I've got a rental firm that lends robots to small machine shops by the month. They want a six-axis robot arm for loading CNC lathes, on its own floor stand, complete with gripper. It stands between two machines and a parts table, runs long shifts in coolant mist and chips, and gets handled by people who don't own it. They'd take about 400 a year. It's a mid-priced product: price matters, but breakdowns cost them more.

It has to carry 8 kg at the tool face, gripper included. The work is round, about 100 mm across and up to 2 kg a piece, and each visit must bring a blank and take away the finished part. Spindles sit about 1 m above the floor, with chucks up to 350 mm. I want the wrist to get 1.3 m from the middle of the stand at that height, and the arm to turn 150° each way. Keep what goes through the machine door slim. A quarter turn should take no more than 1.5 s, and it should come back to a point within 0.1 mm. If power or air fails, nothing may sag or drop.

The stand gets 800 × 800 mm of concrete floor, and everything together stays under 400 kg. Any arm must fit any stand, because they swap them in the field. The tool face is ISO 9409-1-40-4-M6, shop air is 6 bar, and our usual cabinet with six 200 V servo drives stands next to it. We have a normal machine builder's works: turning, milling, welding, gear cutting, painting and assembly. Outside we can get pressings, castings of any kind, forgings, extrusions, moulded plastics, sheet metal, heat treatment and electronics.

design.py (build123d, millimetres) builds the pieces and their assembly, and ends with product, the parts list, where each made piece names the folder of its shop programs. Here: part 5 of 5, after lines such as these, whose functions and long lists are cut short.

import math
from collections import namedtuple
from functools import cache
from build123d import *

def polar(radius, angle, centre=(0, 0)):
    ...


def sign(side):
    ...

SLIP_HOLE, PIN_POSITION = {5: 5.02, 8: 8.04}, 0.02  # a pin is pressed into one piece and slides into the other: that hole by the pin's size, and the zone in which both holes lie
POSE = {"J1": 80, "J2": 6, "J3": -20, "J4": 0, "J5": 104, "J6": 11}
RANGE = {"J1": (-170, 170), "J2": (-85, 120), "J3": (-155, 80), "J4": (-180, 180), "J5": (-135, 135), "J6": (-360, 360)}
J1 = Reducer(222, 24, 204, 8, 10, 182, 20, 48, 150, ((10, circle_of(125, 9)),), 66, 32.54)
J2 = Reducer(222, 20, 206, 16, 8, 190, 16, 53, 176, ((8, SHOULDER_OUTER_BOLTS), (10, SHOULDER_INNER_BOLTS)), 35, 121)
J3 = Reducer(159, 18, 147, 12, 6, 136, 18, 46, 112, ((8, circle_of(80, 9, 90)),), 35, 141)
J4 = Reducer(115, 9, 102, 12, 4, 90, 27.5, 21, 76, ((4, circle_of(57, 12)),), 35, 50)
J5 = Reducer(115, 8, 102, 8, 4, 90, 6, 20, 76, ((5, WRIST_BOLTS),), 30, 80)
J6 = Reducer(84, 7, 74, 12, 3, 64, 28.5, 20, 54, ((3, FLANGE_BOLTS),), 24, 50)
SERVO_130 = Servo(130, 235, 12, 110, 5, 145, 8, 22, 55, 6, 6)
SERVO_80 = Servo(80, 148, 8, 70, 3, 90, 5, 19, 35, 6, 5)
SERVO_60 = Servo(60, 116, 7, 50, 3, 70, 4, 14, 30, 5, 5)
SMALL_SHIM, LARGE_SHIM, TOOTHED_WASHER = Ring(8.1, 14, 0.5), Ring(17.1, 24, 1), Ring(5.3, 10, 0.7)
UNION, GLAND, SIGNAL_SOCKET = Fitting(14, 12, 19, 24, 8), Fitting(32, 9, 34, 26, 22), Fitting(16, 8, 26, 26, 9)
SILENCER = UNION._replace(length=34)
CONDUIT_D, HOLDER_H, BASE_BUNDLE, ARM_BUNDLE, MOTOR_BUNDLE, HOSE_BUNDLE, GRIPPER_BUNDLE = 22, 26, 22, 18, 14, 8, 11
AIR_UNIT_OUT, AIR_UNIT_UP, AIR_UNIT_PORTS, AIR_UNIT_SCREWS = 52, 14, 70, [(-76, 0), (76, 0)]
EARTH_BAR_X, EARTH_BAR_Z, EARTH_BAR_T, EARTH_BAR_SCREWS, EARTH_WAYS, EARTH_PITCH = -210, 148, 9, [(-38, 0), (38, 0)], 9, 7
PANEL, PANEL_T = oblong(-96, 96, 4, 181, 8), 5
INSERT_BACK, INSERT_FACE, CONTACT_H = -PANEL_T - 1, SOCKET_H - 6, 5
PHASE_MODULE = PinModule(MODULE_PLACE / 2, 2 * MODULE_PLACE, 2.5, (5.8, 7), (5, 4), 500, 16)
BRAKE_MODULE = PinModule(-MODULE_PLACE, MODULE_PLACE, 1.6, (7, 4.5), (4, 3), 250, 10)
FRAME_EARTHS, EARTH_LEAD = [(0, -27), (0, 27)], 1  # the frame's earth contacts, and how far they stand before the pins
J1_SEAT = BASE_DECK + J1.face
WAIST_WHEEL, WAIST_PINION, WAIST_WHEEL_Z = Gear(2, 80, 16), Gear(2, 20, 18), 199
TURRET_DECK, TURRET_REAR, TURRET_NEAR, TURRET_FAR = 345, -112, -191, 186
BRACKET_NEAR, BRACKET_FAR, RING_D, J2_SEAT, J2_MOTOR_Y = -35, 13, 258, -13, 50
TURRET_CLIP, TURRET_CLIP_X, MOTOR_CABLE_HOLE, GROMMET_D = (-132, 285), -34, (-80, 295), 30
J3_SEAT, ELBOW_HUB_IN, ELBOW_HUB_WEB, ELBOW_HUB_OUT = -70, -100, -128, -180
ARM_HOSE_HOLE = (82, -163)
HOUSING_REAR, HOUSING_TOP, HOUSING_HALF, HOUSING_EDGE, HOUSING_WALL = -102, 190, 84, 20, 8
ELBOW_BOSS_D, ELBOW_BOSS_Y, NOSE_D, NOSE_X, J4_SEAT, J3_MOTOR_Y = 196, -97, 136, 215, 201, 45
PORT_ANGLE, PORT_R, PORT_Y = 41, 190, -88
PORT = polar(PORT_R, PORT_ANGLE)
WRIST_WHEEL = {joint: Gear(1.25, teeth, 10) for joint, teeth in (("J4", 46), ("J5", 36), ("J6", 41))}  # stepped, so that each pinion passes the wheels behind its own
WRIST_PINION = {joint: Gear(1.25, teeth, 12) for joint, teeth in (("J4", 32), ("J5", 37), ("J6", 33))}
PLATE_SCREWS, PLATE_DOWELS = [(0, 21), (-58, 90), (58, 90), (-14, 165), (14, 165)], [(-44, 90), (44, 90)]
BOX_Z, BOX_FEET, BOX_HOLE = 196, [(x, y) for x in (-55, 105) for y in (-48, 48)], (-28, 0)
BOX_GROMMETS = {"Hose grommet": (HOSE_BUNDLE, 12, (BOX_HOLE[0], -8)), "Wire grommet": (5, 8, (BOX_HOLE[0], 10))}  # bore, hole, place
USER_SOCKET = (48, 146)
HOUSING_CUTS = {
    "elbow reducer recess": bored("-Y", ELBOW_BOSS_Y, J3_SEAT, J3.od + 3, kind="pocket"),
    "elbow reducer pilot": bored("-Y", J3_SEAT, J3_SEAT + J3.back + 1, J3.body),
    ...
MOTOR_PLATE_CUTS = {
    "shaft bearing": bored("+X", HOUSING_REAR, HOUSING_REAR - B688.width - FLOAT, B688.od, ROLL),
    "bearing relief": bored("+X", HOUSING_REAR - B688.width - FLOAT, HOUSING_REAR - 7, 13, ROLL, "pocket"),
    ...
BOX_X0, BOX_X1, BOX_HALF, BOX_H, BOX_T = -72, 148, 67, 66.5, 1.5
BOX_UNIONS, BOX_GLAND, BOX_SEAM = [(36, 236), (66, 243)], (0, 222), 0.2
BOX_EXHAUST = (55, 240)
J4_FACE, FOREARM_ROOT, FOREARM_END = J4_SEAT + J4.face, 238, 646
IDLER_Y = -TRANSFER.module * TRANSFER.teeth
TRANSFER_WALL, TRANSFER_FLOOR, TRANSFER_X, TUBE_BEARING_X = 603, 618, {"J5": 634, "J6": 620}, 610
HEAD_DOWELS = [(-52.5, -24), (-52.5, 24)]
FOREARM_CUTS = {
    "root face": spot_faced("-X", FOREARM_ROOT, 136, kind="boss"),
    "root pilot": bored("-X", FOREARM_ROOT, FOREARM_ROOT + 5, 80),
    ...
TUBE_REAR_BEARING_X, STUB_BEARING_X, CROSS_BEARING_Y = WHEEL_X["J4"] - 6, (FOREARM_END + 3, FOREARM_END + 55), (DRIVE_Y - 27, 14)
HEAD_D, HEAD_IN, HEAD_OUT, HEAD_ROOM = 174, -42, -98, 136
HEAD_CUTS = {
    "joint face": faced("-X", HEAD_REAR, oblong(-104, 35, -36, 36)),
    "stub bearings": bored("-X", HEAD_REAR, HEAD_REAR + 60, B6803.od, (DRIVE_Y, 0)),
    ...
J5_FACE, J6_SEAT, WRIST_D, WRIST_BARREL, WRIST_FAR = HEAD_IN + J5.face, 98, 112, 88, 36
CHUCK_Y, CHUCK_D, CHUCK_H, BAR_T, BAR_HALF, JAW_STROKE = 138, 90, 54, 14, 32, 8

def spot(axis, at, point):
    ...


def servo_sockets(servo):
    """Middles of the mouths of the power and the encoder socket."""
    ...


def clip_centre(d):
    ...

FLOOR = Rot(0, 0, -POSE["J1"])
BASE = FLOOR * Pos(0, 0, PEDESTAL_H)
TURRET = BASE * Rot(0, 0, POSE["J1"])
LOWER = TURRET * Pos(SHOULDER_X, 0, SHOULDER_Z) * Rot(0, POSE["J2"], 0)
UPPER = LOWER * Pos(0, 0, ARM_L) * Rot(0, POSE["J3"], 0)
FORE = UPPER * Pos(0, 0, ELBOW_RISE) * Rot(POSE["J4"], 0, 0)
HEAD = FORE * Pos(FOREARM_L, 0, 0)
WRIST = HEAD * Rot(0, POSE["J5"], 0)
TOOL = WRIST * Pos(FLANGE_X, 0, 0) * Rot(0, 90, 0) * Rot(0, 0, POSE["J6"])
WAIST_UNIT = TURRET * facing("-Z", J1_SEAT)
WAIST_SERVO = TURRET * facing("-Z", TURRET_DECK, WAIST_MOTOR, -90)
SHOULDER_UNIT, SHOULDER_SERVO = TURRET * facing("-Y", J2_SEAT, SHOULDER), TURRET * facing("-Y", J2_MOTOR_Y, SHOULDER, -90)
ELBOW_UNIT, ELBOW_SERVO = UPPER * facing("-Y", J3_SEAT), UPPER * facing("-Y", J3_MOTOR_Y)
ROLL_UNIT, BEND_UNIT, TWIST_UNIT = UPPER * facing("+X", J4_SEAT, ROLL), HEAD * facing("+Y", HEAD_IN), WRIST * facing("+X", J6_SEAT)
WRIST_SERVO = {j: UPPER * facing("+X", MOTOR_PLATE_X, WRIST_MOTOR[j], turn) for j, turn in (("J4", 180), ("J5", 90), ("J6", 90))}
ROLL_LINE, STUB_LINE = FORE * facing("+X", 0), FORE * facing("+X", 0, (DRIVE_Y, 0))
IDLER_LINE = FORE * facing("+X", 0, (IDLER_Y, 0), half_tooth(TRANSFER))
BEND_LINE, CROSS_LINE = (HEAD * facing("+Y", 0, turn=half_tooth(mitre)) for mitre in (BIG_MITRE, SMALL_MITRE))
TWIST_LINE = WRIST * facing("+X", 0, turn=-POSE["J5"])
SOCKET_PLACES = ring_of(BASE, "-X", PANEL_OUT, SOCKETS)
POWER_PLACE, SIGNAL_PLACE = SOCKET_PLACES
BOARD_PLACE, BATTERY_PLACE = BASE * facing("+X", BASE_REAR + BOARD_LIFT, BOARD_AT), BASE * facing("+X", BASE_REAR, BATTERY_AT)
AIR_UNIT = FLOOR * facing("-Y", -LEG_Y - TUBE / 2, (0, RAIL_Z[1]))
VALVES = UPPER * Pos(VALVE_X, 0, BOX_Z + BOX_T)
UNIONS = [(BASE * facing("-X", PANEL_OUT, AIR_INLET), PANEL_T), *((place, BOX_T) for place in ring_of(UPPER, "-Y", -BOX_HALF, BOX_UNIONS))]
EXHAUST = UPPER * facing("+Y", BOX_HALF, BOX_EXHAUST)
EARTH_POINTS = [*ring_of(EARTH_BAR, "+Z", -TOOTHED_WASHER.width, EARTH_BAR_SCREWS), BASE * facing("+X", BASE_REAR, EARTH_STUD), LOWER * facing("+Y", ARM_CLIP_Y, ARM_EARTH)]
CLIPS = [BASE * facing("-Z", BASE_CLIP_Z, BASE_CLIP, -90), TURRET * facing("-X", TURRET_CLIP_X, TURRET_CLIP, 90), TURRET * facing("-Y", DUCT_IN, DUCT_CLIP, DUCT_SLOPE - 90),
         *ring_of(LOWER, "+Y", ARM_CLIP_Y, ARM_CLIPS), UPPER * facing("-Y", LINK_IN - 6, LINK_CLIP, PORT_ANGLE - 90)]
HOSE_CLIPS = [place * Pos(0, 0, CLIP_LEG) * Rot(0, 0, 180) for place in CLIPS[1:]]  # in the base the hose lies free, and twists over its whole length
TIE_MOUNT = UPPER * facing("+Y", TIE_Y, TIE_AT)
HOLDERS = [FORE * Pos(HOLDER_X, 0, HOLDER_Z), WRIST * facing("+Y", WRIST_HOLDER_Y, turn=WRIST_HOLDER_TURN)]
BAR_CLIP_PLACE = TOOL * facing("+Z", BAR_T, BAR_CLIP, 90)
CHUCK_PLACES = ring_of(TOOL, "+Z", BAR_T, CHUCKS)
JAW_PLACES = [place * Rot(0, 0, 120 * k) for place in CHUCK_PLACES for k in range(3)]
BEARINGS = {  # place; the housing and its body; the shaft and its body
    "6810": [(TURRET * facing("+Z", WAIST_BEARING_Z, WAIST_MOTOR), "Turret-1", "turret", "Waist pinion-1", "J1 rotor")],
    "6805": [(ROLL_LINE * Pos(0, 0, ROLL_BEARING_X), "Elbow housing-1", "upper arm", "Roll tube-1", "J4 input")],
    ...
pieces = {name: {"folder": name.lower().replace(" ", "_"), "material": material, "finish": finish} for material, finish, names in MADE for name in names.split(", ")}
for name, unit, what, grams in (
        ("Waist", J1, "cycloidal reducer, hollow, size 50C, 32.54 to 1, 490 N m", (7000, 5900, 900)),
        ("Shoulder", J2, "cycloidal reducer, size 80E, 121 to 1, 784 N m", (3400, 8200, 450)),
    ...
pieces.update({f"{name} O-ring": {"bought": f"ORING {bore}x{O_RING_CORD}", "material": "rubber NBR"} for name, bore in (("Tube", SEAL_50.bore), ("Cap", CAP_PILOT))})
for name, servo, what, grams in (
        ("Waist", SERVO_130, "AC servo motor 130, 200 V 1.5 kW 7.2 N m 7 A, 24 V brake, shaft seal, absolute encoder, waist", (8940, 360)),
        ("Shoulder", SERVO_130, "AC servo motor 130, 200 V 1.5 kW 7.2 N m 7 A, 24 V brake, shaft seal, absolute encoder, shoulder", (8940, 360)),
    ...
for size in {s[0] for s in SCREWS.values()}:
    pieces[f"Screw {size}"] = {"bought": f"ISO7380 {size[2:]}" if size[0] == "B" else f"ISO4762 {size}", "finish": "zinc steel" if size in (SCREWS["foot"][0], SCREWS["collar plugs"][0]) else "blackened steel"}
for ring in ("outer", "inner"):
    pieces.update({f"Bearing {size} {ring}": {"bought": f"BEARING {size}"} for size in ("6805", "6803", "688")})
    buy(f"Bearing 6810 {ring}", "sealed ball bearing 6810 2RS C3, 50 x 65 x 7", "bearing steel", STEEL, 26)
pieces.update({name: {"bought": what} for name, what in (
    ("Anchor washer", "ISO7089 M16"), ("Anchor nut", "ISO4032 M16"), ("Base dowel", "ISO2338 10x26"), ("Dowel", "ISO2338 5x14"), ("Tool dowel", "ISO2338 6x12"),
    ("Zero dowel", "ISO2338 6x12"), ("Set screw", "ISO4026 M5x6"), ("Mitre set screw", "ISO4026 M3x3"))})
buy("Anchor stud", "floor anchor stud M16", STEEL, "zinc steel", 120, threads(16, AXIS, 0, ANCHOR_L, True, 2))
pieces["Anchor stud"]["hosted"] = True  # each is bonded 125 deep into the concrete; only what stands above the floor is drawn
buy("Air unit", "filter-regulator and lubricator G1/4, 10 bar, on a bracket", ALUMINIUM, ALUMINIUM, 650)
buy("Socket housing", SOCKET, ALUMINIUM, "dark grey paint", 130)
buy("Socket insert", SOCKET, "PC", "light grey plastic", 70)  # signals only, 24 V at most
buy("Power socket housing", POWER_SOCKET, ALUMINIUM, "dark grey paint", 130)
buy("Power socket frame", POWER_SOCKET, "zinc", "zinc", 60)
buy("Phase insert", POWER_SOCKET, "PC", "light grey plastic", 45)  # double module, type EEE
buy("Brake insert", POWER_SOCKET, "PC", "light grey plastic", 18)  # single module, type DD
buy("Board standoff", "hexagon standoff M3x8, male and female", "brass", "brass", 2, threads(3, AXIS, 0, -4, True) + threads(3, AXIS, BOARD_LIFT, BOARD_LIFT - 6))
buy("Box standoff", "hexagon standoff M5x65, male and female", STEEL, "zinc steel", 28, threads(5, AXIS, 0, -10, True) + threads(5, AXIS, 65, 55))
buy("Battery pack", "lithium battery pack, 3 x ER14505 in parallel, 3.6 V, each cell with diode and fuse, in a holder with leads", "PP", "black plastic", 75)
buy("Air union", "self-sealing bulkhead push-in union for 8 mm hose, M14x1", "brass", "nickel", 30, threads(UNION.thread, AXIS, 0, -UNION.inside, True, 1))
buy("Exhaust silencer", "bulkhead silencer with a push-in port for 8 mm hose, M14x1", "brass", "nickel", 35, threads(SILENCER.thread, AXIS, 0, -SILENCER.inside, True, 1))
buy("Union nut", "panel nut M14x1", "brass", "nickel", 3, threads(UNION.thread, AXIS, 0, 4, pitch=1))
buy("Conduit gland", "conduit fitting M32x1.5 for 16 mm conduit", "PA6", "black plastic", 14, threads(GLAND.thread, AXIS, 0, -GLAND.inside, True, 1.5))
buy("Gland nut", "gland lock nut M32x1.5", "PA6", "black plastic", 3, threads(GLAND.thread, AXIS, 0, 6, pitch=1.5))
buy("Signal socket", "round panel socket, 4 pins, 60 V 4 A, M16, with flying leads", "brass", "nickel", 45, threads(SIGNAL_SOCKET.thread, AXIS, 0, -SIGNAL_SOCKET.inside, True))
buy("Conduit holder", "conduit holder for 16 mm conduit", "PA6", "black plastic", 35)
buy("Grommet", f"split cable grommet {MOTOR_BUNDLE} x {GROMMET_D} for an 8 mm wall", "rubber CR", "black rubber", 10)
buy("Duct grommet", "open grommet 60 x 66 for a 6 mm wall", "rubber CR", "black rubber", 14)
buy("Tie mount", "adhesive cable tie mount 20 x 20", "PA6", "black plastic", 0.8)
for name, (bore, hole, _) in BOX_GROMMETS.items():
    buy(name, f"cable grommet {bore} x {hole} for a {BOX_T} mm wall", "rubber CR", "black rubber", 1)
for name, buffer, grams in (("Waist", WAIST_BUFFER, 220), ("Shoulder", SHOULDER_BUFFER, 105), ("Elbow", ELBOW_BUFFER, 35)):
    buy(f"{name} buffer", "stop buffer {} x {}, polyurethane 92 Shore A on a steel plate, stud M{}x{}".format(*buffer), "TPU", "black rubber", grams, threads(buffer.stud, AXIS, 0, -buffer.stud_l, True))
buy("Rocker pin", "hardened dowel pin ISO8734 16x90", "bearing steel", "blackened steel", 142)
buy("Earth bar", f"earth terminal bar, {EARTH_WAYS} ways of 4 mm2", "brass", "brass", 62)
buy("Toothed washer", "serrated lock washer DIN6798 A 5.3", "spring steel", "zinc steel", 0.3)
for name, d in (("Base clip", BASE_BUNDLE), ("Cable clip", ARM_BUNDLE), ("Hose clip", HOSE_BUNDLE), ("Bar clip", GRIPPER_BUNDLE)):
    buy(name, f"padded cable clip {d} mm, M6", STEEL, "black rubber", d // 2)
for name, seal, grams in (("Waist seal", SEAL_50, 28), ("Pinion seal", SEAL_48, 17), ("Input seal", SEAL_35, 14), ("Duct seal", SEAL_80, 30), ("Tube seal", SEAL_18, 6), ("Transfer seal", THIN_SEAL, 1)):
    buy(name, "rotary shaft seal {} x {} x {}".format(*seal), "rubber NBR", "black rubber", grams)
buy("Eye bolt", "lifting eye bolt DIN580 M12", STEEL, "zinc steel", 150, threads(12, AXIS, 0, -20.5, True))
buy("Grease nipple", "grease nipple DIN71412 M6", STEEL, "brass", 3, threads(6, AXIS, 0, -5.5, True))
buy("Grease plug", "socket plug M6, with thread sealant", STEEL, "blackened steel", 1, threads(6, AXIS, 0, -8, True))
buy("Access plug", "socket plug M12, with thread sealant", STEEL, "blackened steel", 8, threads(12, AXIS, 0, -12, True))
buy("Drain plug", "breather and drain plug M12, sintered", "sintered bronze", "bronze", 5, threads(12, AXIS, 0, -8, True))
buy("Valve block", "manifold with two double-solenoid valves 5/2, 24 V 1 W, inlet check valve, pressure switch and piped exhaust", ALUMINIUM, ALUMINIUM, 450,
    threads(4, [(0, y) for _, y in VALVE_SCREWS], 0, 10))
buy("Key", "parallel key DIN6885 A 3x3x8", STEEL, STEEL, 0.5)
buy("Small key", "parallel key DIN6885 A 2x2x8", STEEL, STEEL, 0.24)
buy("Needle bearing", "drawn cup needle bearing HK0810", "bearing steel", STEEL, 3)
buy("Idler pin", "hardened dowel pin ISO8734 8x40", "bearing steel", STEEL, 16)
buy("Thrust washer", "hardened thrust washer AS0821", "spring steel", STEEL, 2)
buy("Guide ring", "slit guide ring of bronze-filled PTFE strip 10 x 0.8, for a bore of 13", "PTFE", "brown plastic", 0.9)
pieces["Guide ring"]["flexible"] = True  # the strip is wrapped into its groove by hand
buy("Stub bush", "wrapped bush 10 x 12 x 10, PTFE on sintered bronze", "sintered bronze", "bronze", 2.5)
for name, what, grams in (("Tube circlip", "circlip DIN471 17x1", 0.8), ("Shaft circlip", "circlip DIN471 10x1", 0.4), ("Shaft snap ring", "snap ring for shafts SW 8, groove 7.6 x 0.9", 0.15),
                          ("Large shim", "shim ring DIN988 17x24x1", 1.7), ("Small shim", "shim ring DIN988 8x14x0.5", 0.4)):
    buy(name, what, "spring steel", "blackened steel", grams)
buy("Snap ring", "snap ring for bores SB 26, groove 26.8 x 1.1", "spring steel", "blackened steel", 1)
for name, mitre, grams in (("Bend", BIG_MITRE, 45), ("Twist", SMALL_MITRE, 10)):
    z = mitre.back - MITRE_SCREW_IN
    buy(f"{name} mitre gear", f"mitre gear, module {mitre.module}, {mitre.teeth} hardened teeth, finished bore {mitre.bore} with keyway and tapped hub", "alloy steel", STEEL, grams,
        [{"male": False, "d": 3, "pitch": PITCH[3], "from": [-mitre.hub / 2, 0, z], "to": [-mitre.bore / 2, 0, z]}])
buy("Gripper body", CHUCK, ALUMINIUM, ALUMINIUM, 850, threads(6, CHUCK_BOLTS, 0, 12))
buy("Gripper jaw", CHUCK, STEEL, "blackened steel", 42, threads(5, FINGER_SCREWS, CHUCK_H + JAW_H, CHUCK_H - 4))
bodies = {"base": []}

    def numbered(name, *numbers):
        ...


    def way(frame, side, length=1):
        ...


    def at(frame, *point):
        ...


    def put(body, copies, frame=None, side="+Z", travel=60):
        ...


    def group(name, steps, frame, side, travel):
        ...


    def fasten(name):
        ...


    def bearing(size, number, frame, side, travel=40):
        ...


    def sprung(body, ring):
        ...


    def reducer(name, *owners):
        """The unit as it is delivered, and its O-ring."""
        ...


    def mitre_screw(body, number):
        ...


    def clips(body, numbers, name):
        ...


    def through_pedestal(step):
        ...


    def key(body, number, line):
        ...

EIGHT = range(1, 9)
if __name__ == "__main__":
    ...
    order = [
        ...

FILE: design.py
        put("J6 stub", "Twist mitre gear-1", FORE, "+X", 20), sprung("J6 stub", "Shaft snap ring-1"),
        *group("bend reducer", [*reducer("Bend", "forearm", "wrist", "J5 input"), put("J5 input", "Bend mitre gear-2", HEAD, "-Y"), put("wrist", "Dowel-6", HEAD, "+Y")], HEAD, "+Y", 110), fasten("bend case"),
        *group("wrist cap", [
            put("forearm", "Wrist cap-1"), put("forearm", "Bearing carrier-1", HEAD, "+Y"), fasten("carrier"), put("forearm", "Grease plug-7", HEAD, "-Y"),
            *group("cross shaft", [put("J6 cross", "Cross shaft-1"), key("J6 cross", 9, CROSS_LINE), put("J6 cross", "Twist mitre gear-2", HEAD, "-Y"), mitre_screw("J6 cross", 2),
                                   put("J6 cross", "Small shim-2", HEAD, "-Y"), put("J6 cross", "Bearing spacer-1", HEAD, "-Y"), bearing("688", 4, HEAD, "-Y")], HEAD, "+Y", 30)], HEAD, "-Y", 140),
        fasten("wrist cap"),
        put("J6 cross", "Small shim-3", HEAD, "+Y"), key("J6 cross", 10, CROSS_LINE), put("J6 cross", "Twist mitre gear-3", HEAD, "+Y"), mitre_screw("J6 cross", 3),
        sprung("J6 cross", numbered("Shaft snap ring", 2, 3)), bearing("688", 5, HEAD, "+Y"),
        *group("wrist body", [put("wrist", "Wrist body-1"), put("wrist", "Grease plug-8", WRIST, "+Y")], HEAD, "+Y", 90),
        fasten("wrist body"),
        *group("twist reducer", [*reducer("Twist", "wrist", "flange", "J6 input"), put("J6 input", "Twist pinion shaft-1", WRIST, "-X"), fasten("twist pinion"), put("J6 input", "Small shim-4", WRIST, "-X"),
                                 key("J6 input", 11, TWIST_LINE), put("J6 input", "Twist mitre gear-4", WRIST, "-X"), mitre_screw("J6 input", 4)], WRIST, "+X", 110),
        fasten("twist case"),
        put("wrist", "Wrist ring-1", TOOL), fasten("wrist ring"),
        put("flange", "Tool flange-1", TOOL), fasten("tool flange"),
        put("turret", "Duct plate-1", TURRET, "-Y"), fasten("duct plate"),
        sprung("turret", "Grommet-1"), sprung("turret", "Duct grommet-1"),
        put("upper arm", "Elbow duct-1", UPPER, "-Y", 120), fasten("elbow duct"),
        *group("valve box", [put("upper arm", "Valve box-1"), put("upper arm", numbered("Air union", 2, 3), UPPER, "-Y"), put("upper arm", numbered("Union nut", 2, 3), UPPER, "+Y", 15),
                             put("upper arm", "Exhaust silencer-1", UPPER, "+Y"), put("upper arm", "Union nut-4", UPPER, "-Y", 15), sprung("upper arm", ["Hose grommet-1", "Wire grommet-1"]),
                             put("upper arm", "Conduit gland-1", UPPER, "+X"), {**put("upper arm", "Gland nut-1"), "path": [way(UPPER, "-X", 15), way(UPPER, "+Z", 90)]},
                             put("upper arm", "Valve block-1", UPPER, travel=90), fasten("valves")], UPPER, "+Z", 60),
        put("upper arm", numbered("Box standoff", 1, 2, 3, 4), UPPER, travel=90),
        put("flange", ["Centring plug-1", "Tool dowel-1"], TOOL),
        *group("gripper", [put("flange", "Gripper bar-1"),
                           *(put(["flange", *(f"jaw {3 * n + k}" for k in (1, 2, 3))], [f"Gripper body-{n + 1}", *(f"Gripper jaw-{3 * n + k}" for k in (1, 2, 3))], TOOL) for n in (0, 1)), fasten("chucks"),
                           *(step for k in range(1, 7) for step in (put(f"jaw {k}", f"Finger-{k}", TOOL), fasten(f"finger {k}"))),
                           put("flange", "Bar clip-1", TOOL), fasten("bar clip")], TOOL, "+Z", 60),
        fasten("gripper bar"),
        put("wrist", "Conduit holder-2", WRIST, "+Y"), fasten("wrist holder"), put("forearm", "Conduit holder-1", FORE), fasten("forearm holder"),
        put("lower arm", "Toothed washer-4", LOWER, "+Y", 80),
        # The harness and the air hose are laid now; their clips are bent round them and screwed down.
        through_pedestal(put("base", "Base clip-1")), through_pedestal(fasten("base clip")),
        *clips("turret", [1], "turret clip"), *clips("turret", [2], "duct clip"), *clips("lower arm", [3, 4], "arm clips"), *clips("upper arm", [5], "elbow clip"), fasten("arm earth"),
        *group("panel", [put("base", "Connector panel-1"), put("base", ["Power socket housing-1", "Power socket frame-1", "Phase insert-1", "Brake insert-1"], BASE, "-X"),
                         put("base", ["Socket housing-1", "Socket insert-1"], BASE, "-X"), fasten("sockets"),
                         put("base", "Air union-1", BASE, "-X"), put("base", ["Union nut-1", "Battery pack-1", *numbered("Board standoff", 1, 2, 3, 4)], BASE, "+X"), fasten("battery"),
                         put("base", "Battery board-1", BASE, "+X"), fasten("board"), put("base", "Toothed washer-3", BASE, "+X"), fasten("earth")], BASE, "-X", 60),
        fasten("panel"),
        put("turret", "Rear cover-1", TURRET, "-X"), fasten("rear cover"),
        put("turret", "Shoulder duct-1", TURRET, "-Y"), fasten("shoulder duct"),
        put("lower arm", "Arm hatch-1", LOWER, "+Y"), fasten("hatch"),
        put("upper arm", "Duct lid-1", UPPER, "-Y"), fasten("duct lid"),
        put("upper arm", "Motor pod-1", UPPER, "+Y", 130), fasten("motor pod"),
        put("upper arm", "Motor cover-1", UPPER, "-X", 150), fasten("motor cover"),
        put("upper arm", "Valve box lid-1", UPPER), fasten("box lid"),
    ]

    # ------------------------------------------------------------ Joins: the pedestal is MAG welded; on bearings, glue is retaining compound
    RAILS = {"Long rail-1": (1, 3), "Long rail-2": (2, 4), "Short rail-1": (1, 2), "Short rail-2": (3, 4), "Long rail-3": (1, 3), "Air unit rail-1": (2, 4), "Short rail-3": (1, 2), "Short rail-4": (3, 4)}
    joins = [[rail, f"Leg-{k}", "weld"] for rail, ends in RAILS.items() for k in ends]
    joins += [[f"Leg-{k}", end, "weld"] for k in (1, 2, 3, 4) for end in ("Floor plate-1", "Top plate-1")]
    joins += [[f"Gusset-{k}", other, "weld"] for k in EIGHT for other in ("Floor plate-1", f"Leg-{(k + 1) // 2}")]
    # Each shaft is located by one bearing, whose outer ring is bonded or lies behind a snap ring; its other outer ring floats.
    # The waist pinion is located by its motor, and the bend shaft floats between two shoulders.
    BONDED = ("Bearing 6805 outer-1", "Bearing 688 outer-3", "Bearing 688 outer-4")
    for size, places in BEARINGS.items():
        for k, (_, housing, _, shaft, _) in enumerate(places, 1):
            outer = f"Bearing {size} outer-{k}"
            joins += [[f"Bearing {size} inner-{k}", shaft, "press"]] + [[outer, housing, "glue"]] * (outer in BONDED)
    joins += [["Tie mount-1", "Elbow housing-1", "glue"]]
    joins += [[copy, seat, "press"] for seat, copies in {
        "Top plate-1": numbered("Base dowel", 1, 2), "Base-1": ["Rocker pin-1", "Zero dowel-1"], "Cable tube-1": numbered("Tube liner", 1, 2),
        "Turret-1": ["Waist seal-1", "Pinion seal-1", "Input seal-1"], "Hub cap-1": ["Duct seal-1"], "Elbow housing-1": ["Input seal-2", "Dowel-1", "Dowel-2"],
        "Forearm adapter-1": ["Tube seal-1", "Dowel-5"], "Forearm-1": ["Transfer seal-1", "Idler pin-1", "Dowel-3", "Dowel-4"], "Tool flange-1": ["Tool dowel-1"],
        "Idler-1": ["Needle bearing-1"], "Idler-2": ["Needle bearing-2"], "Roll tube-1": ["Roll wheel-1"], "Bend shaft-1": ["Shaft gear-1"], "Bend stub-1": ["Stub bush-1"], "Twist stub-1": ["Stub gear-1"],
        "Bend reducer input-1": ["Bend mitre gear-2"], "Bend reducer output-1": ["Dowel-6"]}.items() for copy in copies]

    # ------------------------------------------------------------ Joints, gear trains and drives
    def hinge(name, on, moves, frame, side, point=(0, 0, 0)):
        return {"name": name, "type": "hinge", "on": on, "moves": moves, "at": at(frame, *point), "axis": way(frame, side)}

    joints = [hinge("J1", "base", "turret", TURRET, "+Z", (0, 0, J1_SEAT)), hinge("J2", "turret", "lower arm", LOWER, "+Y", (0, J2_SEAT, 0)),
              hinge("J3", "lower arm", "upper arm", UPPER, "+Y", (0, J3_SEAT, 0)), hinge("J4", "upper arm", "forearm", FORE, "+X", (J4_SEAT + 10, 0, 0)),
              hinge("J5", "forearm", "wrist", HEAD, "+Y", (0, HEAD_IN + 10, 0)), hinge("J6", "wrist", "flange", WRIST, "+X", (J6_SEAT + 10, 0, 0))]
    for joint in joints:
        joint["range"] = [end - POSE[joint["name"]] for end in RANGE[joint["name"]]]
    # The wrist is a differential: rolling J4 also turns the shafts of J5 and J6, and bending J5 turns the cross shaft against its stub.
    # The controller adds these turns at the motors; each couple has only its main drive
    couples = []
    MOTOR_STAGE = {joint: -WRIST_WHEEL[joint].teeth / WRIST_PINION[joint].teeth for joint in WRIST_WHEEL}
    for body, on, frame, side, z, drive, ratio, between in (
            ("J1 input", "turret", WAIST_UNIT, "-Z", 0, "J1", -J1.ratio, ("Waist reducer input-1", "Waist reducer output-1")),
            ("J1 rotor", "turret", WAIST_SERVO, "-Z", 0, "J1 input", -WAIST_WHEEL.teeth / WAIST_PINION.teeth, ("Waist pinion-1", "Waist wheel-1")),
            ("J2 rotor", "turret", SHOULDER_SERVO, "-Z", 0, "J2", J2.ratio, ("Shoulder reducer input-1", "Shoulder reducer output-1")),
            ("J3 rotor", "upper arm", ELBOW_SERVO, "-Z", 0, "J3", -J3.ratio, ("Elbow reducer input-1", "Elbow reducer output-1")),
            ("J4 input", "upper arm", ROLL_UNIT, "+Z", 0, "J4", -J4.ratio, ("Roll reducer input-1", "Roll reducer output-1")),
            ("J4 rotor", "upper arm", WRIST_SERVO["J4"], "+Z", 0, "J4 input", MOTOR_STAGE["J4"], ("Roll pinion-1", "Roll wheel-1")),
            ("J5 input", "forearm", BEND_UNIT, "+Z", 0, "J5", -J5.ratio, ("Bend reducer input-1", "Bend reducer output-1")),
            ("J5 stub", "forearm", STUB_LINE, "+Z", FOREARM_END, "J5 input", 1, ("Bend mitre gear-1", "Bend mitre gear-2")),
            ("J5 idler", "forearm", IDLER_LINE, "+Z", TRANSFER_X["J5"] + 5, "J5 stub", -1, ("Idler-2", "Tube gear-2")),
            ("J5 shaft", "forearm", ROLL_LINE, "+Z", FOREARM_END, "J5 idler", -1, ("Shaft gear-1", "Idler-2")),
            ("J5 rotor", "upper arm", WRIST_SERVO["J5"], "+Z", 0, "J5 shaft", MOTOR_STAGE["J5"], ("Bend pinion-1", "Bend wheel-1")),
            ("J6 input", "wrist", TWIST_UNIT, "+Z", 0, "J6", -J6.ratio, ("Twist reducer input-1", "Twist reducer output-1")),
            ("J6 cross", "wrist", CROSS_LINE, "+Z", CROSS_BEARING_Y[1] + 2, "J6 input", 1, ("Twist mitre gear-3", "Twist mitre gear-4")),
            ("J6 stub", "forearm", STUB_LINE, "+Z", TRANSFER_FLOOR, "J6 cross", -1, ("Twist mitre gear-1", "Twist mitre gear-2")),
            ("J6 idler", "forearm", IDLER_LINE, "+Z", TRANSFER_X["J6"] + 5, "J6 stub", -1, ("Idler-1", "Stub gear-1")),
            ("J6 tube", "forearm", ROLL_LINE, "+Z", TRANSFER_FLOOR, "J6 idler", -1, ("Tube gear-1", "Idler-1")),
            ("J6 rotor", "upper arm", WRIST_SERVO["J6"], "+Z", 0, "J6 tube", MOTOR_STAGE["J6"], ("Twist pinion-1", "Twist wheel-1"))):
        joints.append(hinge(body, on, body, frame, side, (0, 0, z)))
        couples.append({"follows": body, "drive": drive, "ratio": ratio, "between": between, **({"unit": True} if drive in RANGE else {})})
    # The J6 motor turns with J4 as well as with J5
    drives = [{"joint": joint, "by": [f"{name} motor-{k}", f"{name} rotor-{k}"], "rated": rated, "peak": peak, "speed": speed, "brake": True, **more} for joint, name, k, rated, peak, speed, more in (
        ("J1", "Waist", 1, 490, 1225, 130, {}), ("J2", "Shoulder", 1, 690, 1960, 130, {}), ("J3", "Elbow", 1, 270, 800, 130, {}),
        ("J4", "Wrist", 1, 25, 75, 270, {}), ("J5", "Wrist", 2, 40, 96, 170, {"with": "J4"}), ("J6", "Wrist", 3, 16, 34, 450, {"with": "J5"}))]
    for k, place in enumerate(JAW_PLACES, 1):
        joints.append({"name": f"jaw {k}", "type": "slide", "on": "flange", "moves": f"jaw {k}", "at": at(place, 30, 0, CHUCK_H - 7), "axis": way(place, "-X"), "range": [0, JAW_STROKE]})
        drives.append({"joint": f"jaw {k}", "by": [f"Gripper body-{(k + 2) // 3}", f"Gripper jaw-{k}"], "rated": 330, "peak": 400, "speed": 80})

    def grip(first, stroke):
        return {f"jaw {first + k}": stroke for k in range(3)}

    # ------------------------------------------------------------ Wiring
    # The cabinet, with its six drives, brake relays and two-channel stop circuit, stands apart; its cables plug into the base.
    # Power socket, 500 V phase insert: 3 x 200 V from each drive, pulsed from a bus of 340 V, 400 V when braking (J1, J2 7 A; J3 4 A; J4 to J6 2.1 A).
    # Its brake insert: 24 V from each brake relay (1 A, 0.5 A, 0.3 A).
    # Its frame's leading earth contact goes to a bar on the base casting, and from there to the panel, the lower arm and each motor.
    # Signal socket: 5 V 0.15 A and a twisted data pair from each drive to its encoder, with the screen on a pin of its own at both ends;
    # 24 V 0.05 A from four outputs to the gripper valves; 24 V and three inputs for the pressure switch and the elbow's spare socket. The cabinet fuses each of these supplies.
    # The stop button cuts drives and brake relays, and the brakes close. Without current a valve stays as it is.
    # If the air fails, the check valve holds the grippers' pressure, and the pressure switch stops the robot.
    # The harness is of loose fine-stranded cores, greased where they pass a joint. The data pairs bear the least twist, 690 degrees a metre;
    # the waist asks 650 of the 260 mm that lie along its axis.
    # Battery board: 3.6 V from the lithium pack to each encoder. Air: 6 bar from the air unit, through the arm, to the valves and grippers.
    def end(on, by, frame, point, out, **ways):
        return {**({"on": on} if on else {"body": "upper arm"}), "by": by, "at": at(frame, *point), "out": way(frame, out), **{word: way(frame, side) for word, side in ways.items()}}

    def held(by, frame, point, along):
        return {**({"by": by} if by else {}), "at": at(frame, *point), "along": way(frame, along)}

    def led(frame, *points):
        return [at(frame, *point) for point in points]

    def crimped(housing, insert, place, y, pins, amps):
        return {**end(housing, f"heavy-duty {pins}", place, (0, y, INSERT_BACK), "-Z"), "drawn": insert, "amps": amps, "fitted_in_place": True, "keyed": "coding pins"}

    USER_PLUG, USER_CORES = (-125, -55, 155), (("+24V", "brown"), ("IN2", "white"), ("0V", "blue"), ("IN1", "black"))  # the plug pair lies under the motor cover
    ends = {name: crimped("Power socket housing-1", insert, POWER_PLACE, module.y, math.prod(module.counts), module.amps)
            for name, insert, module in (("phases", "Phase insert-1", PHASE_MODULE), ("brakes", "Brake insert-1", BRAKE_MODULE))}
    ends.update({
        "frame earth": end("Power socket frame-1", "ferrule", POWER_PLACE, (*FRAME_EARTHS[1], INSERT_BACK), "-Z"),
        "signal": crimped("Socket housing-1", "Socket insert-1", SIGNAL_PLACE, 0, 42, 10),
        "board": {"board": "Battery board-1", "ref": "J2"},
        "bar": {**end("Earth bar-1", "ferrule", BASE, (EARTH_BAR_X - 5, 0, EARTH_BAR_Z - 5), "-Z", row="+Y"), "pitch": EARTH_PITCH},
        "panel earth": end("Toothed washer-3", "ring M5", EARTH_POINTS[2], (0, 0, TOOTHED_WASHER.width), "-X", row="+Z"),
        "arm earth": end("Toothed washer-4", "ring M5", EARTH_POINTS[3], (0, 0, TOOTHED_WASHER.width), "-Y", row="+Z"),
        "user": {**end(None, "Micro-Fit 2x2", UPPER, USER_PLUG, "+X", row="+Z"), "mates": "User lead.plug"},
        "valves": {**end("Valve block-1", "Micro-Fit 2x4", VALVES, (-34, 12, 43), "-X", row="+Y"), "fitted_in_place": True},
    })
    cables, wires = [], [["PE", "frame earth.1", "bar.1", "2.5 mm2 green-yellow"], ["PE", "bar.2", "panel earth.1", "2.5 mm2 green-yellow"], ["PE", "bar.3", "arm earth.1", "1.5 mm2 flex green-yellow"]]
    MOTORS = [("Waist motor-1", WAIST_SERVO, SERVO_130), ("Shoulder motor-1", SHOULDER_SERVO, SERVO_130), ("Elbow motor-1", ELBOW_SERVO, SERVO_80),
              *((f"Wrist motor-{k}", place, SERVO_60) for k, place in enumerate(WRIST_SERVO.values(), 1))]
    for k, (joint, (motor, place, servo)) in enumerate(zip(RANGE, MOTORS)):
        mm2, amps, brake = {SERVO_130: (1.5, 7, 1), SERVO_80: (0.75, 4, 0.5), SERVO_60: (0.5, 2.1, 0.3)}[servo]
        for name, mouth, large, small in zip(("power", "encoder"), servo_sockets(servo), ("M17 6", "M12 8"), ("Mini-Fit 2x3", "Micro-Fit 2x4")):
            plug = end(motor, large, place, mouth, "+X", exit="+Z" if joint == "J1" else "-Y") if servo is SERVO_130 else end(motor, small, place, mouth, "+Z", row="+Y")
            ends[f"{joint} {name}"] = {**plug, "keyed": "axis number on a sleeve, and the lead's length"}
        power, encoder = f"{joint} power", f"{joint} encoder"
        wires += [[f"{joint} {phase}", f"phases.{3 * k + pin}", f"{power}.{pin}", f"{mm2} mm2 flex 600 V {colour}", amps] for pin, phase, colour in ((1, "U", "brown"), (2, "V", "black"), (3, "W", "grey"))]
        wires += [["PE", f"bar.{k + 4}", f"{power}.4", f"{mm2} mm2 flex green-yellow"]]
        wires += [[f"{joint} BRAKE{pole}", f"brakes.{2 * k + pin}", f"{power}.{4 + pin}", f"0.34 mm2 flex {colour}", brake] for pin, pole, colour in ((1, "+", "red"), (2, "-", "blue"))]
        wires += [[f"{joint} {net}", f"signal.{5 * k + pin}", f"{encoder}.{pin}", f"0.25 mm2 flex {colour}", 0.15] for pin, net, colour in ((1, "+5V", "red"), (2, "0V", "blue"))]
        wires += [[net, f"board.{2 * k + pin}", f"{encoder}.{5 + pin}", f"0.14 mm2 flex {colour}", 0.001] for pin, net, colour in ((1, "VB", "pink"), (2, "GND", "grey"))]
        cables.append({"kind": "1x2x0.14 screened twisted pair robot cable", "from": "signal", "to": encoder,
                       "cores": [[f"{joint} {net}", str(5 * k + pin), str(pin), colour, 0] for pin, net, colour in ((3, "SD+", "green"), (4, "SD-", "yellow"), (5, "SCREEN", "screen"))]})
    SIGNAL_PINS = {net: pin for pin, net in enumerate(("+24V", "0V", "SHUT1", "OPEN1", "SHUT2", "OPEN2", "AIR OK", "IN1", "IN2"), 31)}
    for name, cores in (("valves", (("+24V", "brown"), ("0V", "blue"), ("SHUT1", "black"), ("OPEN1", "white"), ("SHUT2", "violet"), ("OPEN2", "orange"), ("AIR OK", "grey"))), ("user", USER_CORES)):
        wires += [[net, f"signal.{SIGNAL_PINS[net]}", f"{name}.{pin}", f"0.25 mm2 flex {colour}", 0.1] for pin, (net, colour) in enumerate(cores, 1)]

    CLIP_NAMES = ["base", "turret", "duct", "arm foot", "arm head", "elbow"]
    holds = {name: held(f"Cable clip-{k}" if k else "Base clip-1", CLIPS[k], clip_centre(ARM_BUNDLE if k else BASE_BUNDLE), "+Y") for k, name in enumerate(CLIP_NAMES)}
    holds.update({"grommet": held("Grommet-1", TURRET, (MOTOR_CABLE_HOLE[0], TURRET_FAR - 4, MOTOR_CABLE_HOLE[1]), "+Y"), "fork": held(None, UPPER, (PORT[0], PORT_Y, PORT[1]), "+Y")})
    holds["tie"] = {"tie": "Tie mount-1", **held(None, TIE_MOUNT, (0, 0, 14), "+X")}
    holds.update({f"{name} fork": held(None, place, (0, 0, -PANEL_T - 65), "-Z") for name, place in zip(("power", "signal"), SOCKET_PLACES)})
    holds["earth fork"] = held(None, BASE, (EARTH_BAR_X - 5, 0, EARTH_BAR_Z - 45), "+Z")
    holds["box"] = held("Wire grommet-1", UPPER, (*BOX_GROMMETS["Wire grommet"][2], BOX_Z + BOX_T / 2), "+Z")
    runs = [
        ["brakes", 68, "power fork"], ["frame earth", 70, "power fork"],
        ["phases", 66, "power fork", 150, "base"], ["signal", 65, "signal fork", 145, "base"],  # the slack lets the panel tilt open for the battery
        ["signal fork", 145, *led(BASE, (-182, 0, 85), (-215, -25, 108)), "board"],
        ["power fork", 105, *led(BASE, (-180, -35, 85)), "earth fork", 37, "bar"], ["earth fork", 110, "panel earth"],
        ["base", 470, *led(BASE, (-30, -6, 18), (-3, -8, 60), (-3, -8, 95)), *led(TURRET, (0, -8, 238), (-4, -10, 285), (-25, -50, 314)), "turret"],
        ["base", 578, *led(BASE, (-30, 6, 18), (-2, 10, 60), (-2, 10, 95)), *led(TURRET, (0, 10, 238), (-4, 10, 290), (-40, 22, 316), (-88, 80, 305)), "grommet"],
        *({"via": ["grommet", length, *led(TURRET, *points), plug], "cover": "sleeve"} for plug, length, points in (
            ("J1 power", 235, ((-72, 232, 325), (-45, 222, 390))), ("J1 encoder", 310, ((-62, 226, 330), (-10, 205, 440))),
            ("J2 power", 275, ((-45, 236, 295), (40, 205, 310))), ("J2 encoder", 320, ((-50, 250, 290), (70, 262, 318))))),
        ["arm head", 110, "arm earth"],
        {"via": ["turret", 180, *led(TURRET, (-58, -162, 284), (-55, -192, 292), (-25, -213, 325)), "duct",
                 390, *led(TURRET, (100, -215, 405), (143, -190, 422)), *led(LOWER, (0, -140, 8), (10, -122, 70)), "arm foot", 112, "arm head",
                 400, *led(LOWER, (15, -146, 500), (0, -180, 556)), *led(UPPER, (22, -218, 28)), "elbow", 195, *led(UPPER, (128, -198, 120), (143, -150, 125)), "fork"], "cover": "braid"},
        *({"via": via, "cover": "ties"} for via in (
            *(["fork", length, *led(UPPER, (122, -52, 95), (92, -20, 45), (62, 40, 10 + z), (54, 100, z)), f"J3 {name}"] for name, z, length in (("power", 9, 335), ("encoder", -5, 345))),
            ["fork", 220, *led(UPPER, (105, -48, 122), (20, -56, 122)), "tie"], ["fork", 245, *led(UPPER, (100, -30, 155), (0, 8, 160)), "box"])),
        *(["tie", 175, f"{joint} {name}"] for joint in ("J4", "J5") for name in ("power", "encoder")),
        *(["tie", length, *led(UPPER, (-108, -48, 112), (x, -25, 96), (x - 6, 10, 95)), f"J6 {name}"] for name, x, length in (("power", -140, 215), ("encoder", -130, 230))),
        ["tie", 85, "user"], ["box", 70, "valves"],
    ]
    hose_holds = {name: held(f"Hose clip-{k + 1}", HOSE_CLIPS[k], clip_centre(HOSE_BUNDLE), "+Y") for k, name in enumerate(CLIP_NAMES[1:])}
    hose_holds["box"] = held("Hose grommet-1", UPPER, (*BOX_GROMMETS["Hose grommet"][2], BOX_Z + BOX_T / 2), "+Z")
    hose_runs = [
        ["inlet", 690, *led(BASE, (-205, 62, 62), (-100, 44, 28), (-22, 22, 28), (13, 5, 95)), *led(TURRET, (13, 3, 238), (-6, -18, 284), (-30, -65, 280)), "turret", 173, *led(TURRET, (-42, -170, 262), (-25, -208, 285)), "duct"],
        {"via": ["duct", 535, *led(TURRET, (82, -191, 362)), *led(LOWER, (0, -168, -62), (60, -165, -48), (90, -165, -10), (92, -165, 35), (*ARM_HOSE_HOLE, 80)), "arm foot"], "cover": "sleeve"},
        ["arm foot", 112, "arm head", 395, *led(LOWER, (36, -148, 500), (20, -180, 548)), *led(UPPER, (42, -210, 14)), "elbow",
         435, *led(UPPER, (140, -195, 108), (150, -100, 114), (120, -45, 118), (20, -8, 145)), "box", 63, "valves"],
    ]
    PORTS = [(n, z) for n in (0, 1) for z in (9, 32)]  # a gripper opens by its lower port, and shuts by its upper one

    gripper_ends = {f"valve {k}": end("Valve block-1", "fitting", VALVES, (26, 12 * k - 18, 22), "+X") for k in range(4)}
    gripper_ends.update({f"port {k}": end(f"Gripper body-{n + 1}", "fitting", CHUCK_PLACES[n], (0, (0.5 - n) * CHUCK_D, z), "-Y" if n else "+Y") for k, (n, z) in enumerate(PORTS)})
    gripper_holds = {"gland": held("Conduit gland-1", UPPER, (BOX_X1 + 13, *BOX_GLAND), "+X"), "bar": held("Bar clip-1", BAR_CLIP_PLACE, clip_centre(GRIPPER_BUNDLE), "+Y"),
                     **{name: held(f"Conduit holder-{k + 1}", HOLDERS[k], (0, 0, HOLDER_H), "+X") for k, name in enumerate(("forearm", "wrist"))}}
    gripper_runs = [
        *([f"valve {k}", 85, "gland"] for k in range(4)),
        {"via": ["gland", 490, *led(FORE, (270, 45, 115), (375, 110, 95), (465, 50, 70)), "forearm",
                 630, *led(FORE, (665, -5, 93), (745, -12, 123), (840, -10, 144), (915, 0, 108), (945, 20, 40), (915, 50, -20), (850, 62, -27)), "wrist"], "cover": "conduit 16"},
        {"via": ["wrist", 660, *led(FORE, (730, 88, 12), (780, 125, 10), (900, 165, -10), (985, 130, -45), (950, 60, -100), (855, 22, -150)), "bar"], "cover": "spiral"},
        *(["bar", 175 - 40 * n, *led(TOOL, (22, 18, 30), (8, 50 * n - 38, z + BAR_T + 12 * n)), f"port {k}"] for k, (n, z) in enumerate(PORTS)),
    ]

    def hose(name, d, start, finish, *points, **more):
        return {"name": name, "ends": {"a": start, "b": finish}, "runs": [["a", *points, "b"]], "cables": [{"kind": f"black PU hose {d} mm", "d": d, "from": "a", "to": "b"}], **more}

    def air_port(side):
        return end("Air unit-1", "fitting", AIR_UNIT, (sign(side) * AIR_UNIT_PORTS, AIR_UNIT_UP, AIR_UNIT_OUT), side)

    def union(number, side):
        return end(f"Air union-{number}", "fitting", UNIONS[number - 1][0], (0, 0, UNION.length if side == "+Z" else -UNION.inside), side)

    harnesses = [
        {"name": "Arm", "after": "Toothed washer-4", "ends": ends, "holds": holds, "runs": runs, "wires": wires, "cables": cables},
        {"name": "User lead", "after": "Signal socket-1", "runs": [{"via": ["socket", 285, *led(UPPER, (10, -50, 146), (-100, -46, 144), (-150, -46, 140)), "plug"], "cover": "sleeve"}],
         "ends": {"socket": {**end("Signal socket-1", "lead", UPPER, (USER_SOCKET[0], SIGNAL_SOCKET.inside - HOUSING_HALF, USER_SOCKET[1]), "+Y", row="+X"), "pitch": 2},
                  "plug": {**end(None, "Micro-Fit 2x2", UPPER, USER_PLUG, "-X", row="+Z"), "mates": "Arm.user"}},
         "wires": [[net, f"socket.{pin}", f"plug.{pin}", f"0.25 mm2 {colour}", 0.1] for pin, (net, colour) in enumerate(USER_CORES, 1)]},
        {"name": "Battery", "after": "Battery board-1", "runs": [["pack", 55, "board"]],
         "ends": {"pack": {**end("Battery pack-1", "lead", BATTERY_PLACE, (-25, 18, 6), "-X", row="+Y"), "pitch": 3}, "board": {"board": "Battery board-1", "ref": "J1"}},
         "wires": [["BAT", "pack.1", "board.1", "AWG24 red", 0.04], ["GND", "pack.2", "board.2", "AWG24 black", 0.04]]},
        {"name": "Air supply", "after": "Toothed washer-4", "ends": {"inlet": union(1, "-Z"), "valves": end("Valve block-1", "fitting", VALVES, (-48, -10, 42), "-X")},
         "holds": hose_holds, "runs": hose_runs, "cables": [{"kind": "black PU hose 8 mm", "d": HOSE_BUNDLE, "from": "inlet", "to": "valves"}]},
        # The shop's air enters at the filter-regulator, and leaves the lubricator for the arm in a hose that passes between the pedestal's legs.
        hose("Shop air", HOSE_BUNDLE, air_port("-X"), {**end(None, "open", FLOOR, (-480, -200, HOSE_BUNDLE / 2), "+X"), "body": "base"}, 640,
             *led(FLOOR, (-220, -227, 335), (-320, -212, 220), (-365, -203, 70))),
        hose("Air feed", HOSE_BUNDLE, air_port("+X"), union(1, "+Z"), 900,
             *led(FLOOR, (120, -225, 310), (90, -190, 235), (10, -120, 205), (-150, -20, 215), (-300, 35, 280), (-375, 55, 380))),
        *(hose(f"Spare outlet {k - 1}", HOSE_BUNDLE, end("Valve block-1", "fitting", UPPER, (x, -21, z), "-Y"), union(k, "-Z"), 34, after="Valve block-1") for k, (x, z) in enumerate(BOX_UNIONS, 2)),
        hose("Exhaust", HOSE_BUNDLE, end("Valve block-1", "fitting", UPPER, (BOX_EXHAUST[0], 21, BOX_EXHAUST[1]), "+Y"),
             end("Exhaust silencer-1", "fitting", EXHAUST, (0, 0, -SILENCER.inside), "-Z"), 34, after="Valve block-1"),
        {"name": "Gripper air", "after": "Conduit holder-1", "ends": gripper_ends, "holds": gripper_holds, "runs": gripper_runs,
         "cables": [{"kind": "black PU hose 4 mm", "d": 4, "from": f"valve {k}", "to": f"port {k}"} for k in range(4)]},
    ]

    def pin_holes(cuts, face, register, *names):
        """Pin holes are reamed in one set-up with their joint face (datum A, given by a point on it) and the bearing seat that they line up (datum B)."""
        def middle(cut, point):
            return list(spot(cut.side[1], cut.top - sign(cut.side) * cut.depth / 2, point))

        def on_skin(cut):
            return middle(cut, polar(cut.d / 2, 0, cut.points[0]))

        holes = [cuts[name] for name in names]
        return {"datums": [list(spot(holes[0].side[1], holes[0].top, face)), on_skin(cuts[register]), on_skin(holes[0])],
                "features": [{"at": middle(cut, point), "d": cut.d, "size": "H7", "position": PIN_POSITION} for cut in holes for point in cut.points]}

    HEAD_JOINT, PLATE_JOINT = (IDLER_Y, HEAD_DOWELS[0][1]), polar(7, 0, PLATE_DOWELS[1])
    tolerances = {"Forearm": pin_holes(FOREARM_CUTS, HEAD_JOINT, "tube bearing", "head dowels", "idler pin"),
                  "Wrist head": pin_holes(HEAD_CUTS, HEAD_JOINT, "shaft bearing", "dowels", "idler pin"),
                  "Elbow housing": pin_holes(HOUSING_CUTS, PLATE_JOINT, "roll tube bearing", "plate dowels"),
                  "Motor plate": pin_holes(MOTOR_PLATE_CUTS, PLATE_JOINT, "shaft bearing", "dowels")}

    product = {
        "name": "Six-axis machine tending robot",
        "yearly": 400,
        "pieces": pieces,
        "bodies": bodies,
        "joins": joins,
        "joints": joints,
        "stops": [{"joint": f"jaw {k}", "at": JAW_STROKE, "between": [f"Gripper jaw-{k}", f"Gripper body-{(k + 2) // 3}"]} for k in range(1, 7)],
        "couples": couples,
        "drives": drives,
        "tools": [{"on": "Tool flange-1", "at": at(TOOL, 0, 0, 0), "payload_kg": 8}],
        "harnesses": harnesses,
        "tolerances": tolerances,
        "order": order,
        "show": [
            {"move": {"J1": -65, "J2": 38, "J3": 22, "J5": -60}, "seconds": 1.3},
            {"move": grip(1, JAW_STROKE), "seconds": 0.3},
            {"move": {"J1": -20, "J2": 0, "J3": 10, "J5": -10}, "seconds": 0.9},
            {"move": {"J1": 15, "J2": 28, "J3": -12, "J4": 80, "J5": -20, "J6": -90}, "seconds": 1.2},
            {"move": grip(4, JAW_STROKE), "seconds": 0.3},
            {"move": {"J6": 90}, "seconds": 0.7},
            {"move": grip(1, 0), "seconds": 0.3},
            {"move": {joint: 0 for joint in RANGE}, "seconds": 1.2},
            {"move": grip(4, 0), "seconds": 0.3},
        ],
        "stands": False,
        "mounted": ["Floor plate-1", *numbered("Anchor stud", *EIGHT)],
        "spec": {"grams": 333000, "mates": [["Tool flange-1", "PCD 40"]]},  # the arm's 180 kg, and an estimate of 150 kg for the pedestal and 3 kg for the gripper
    }
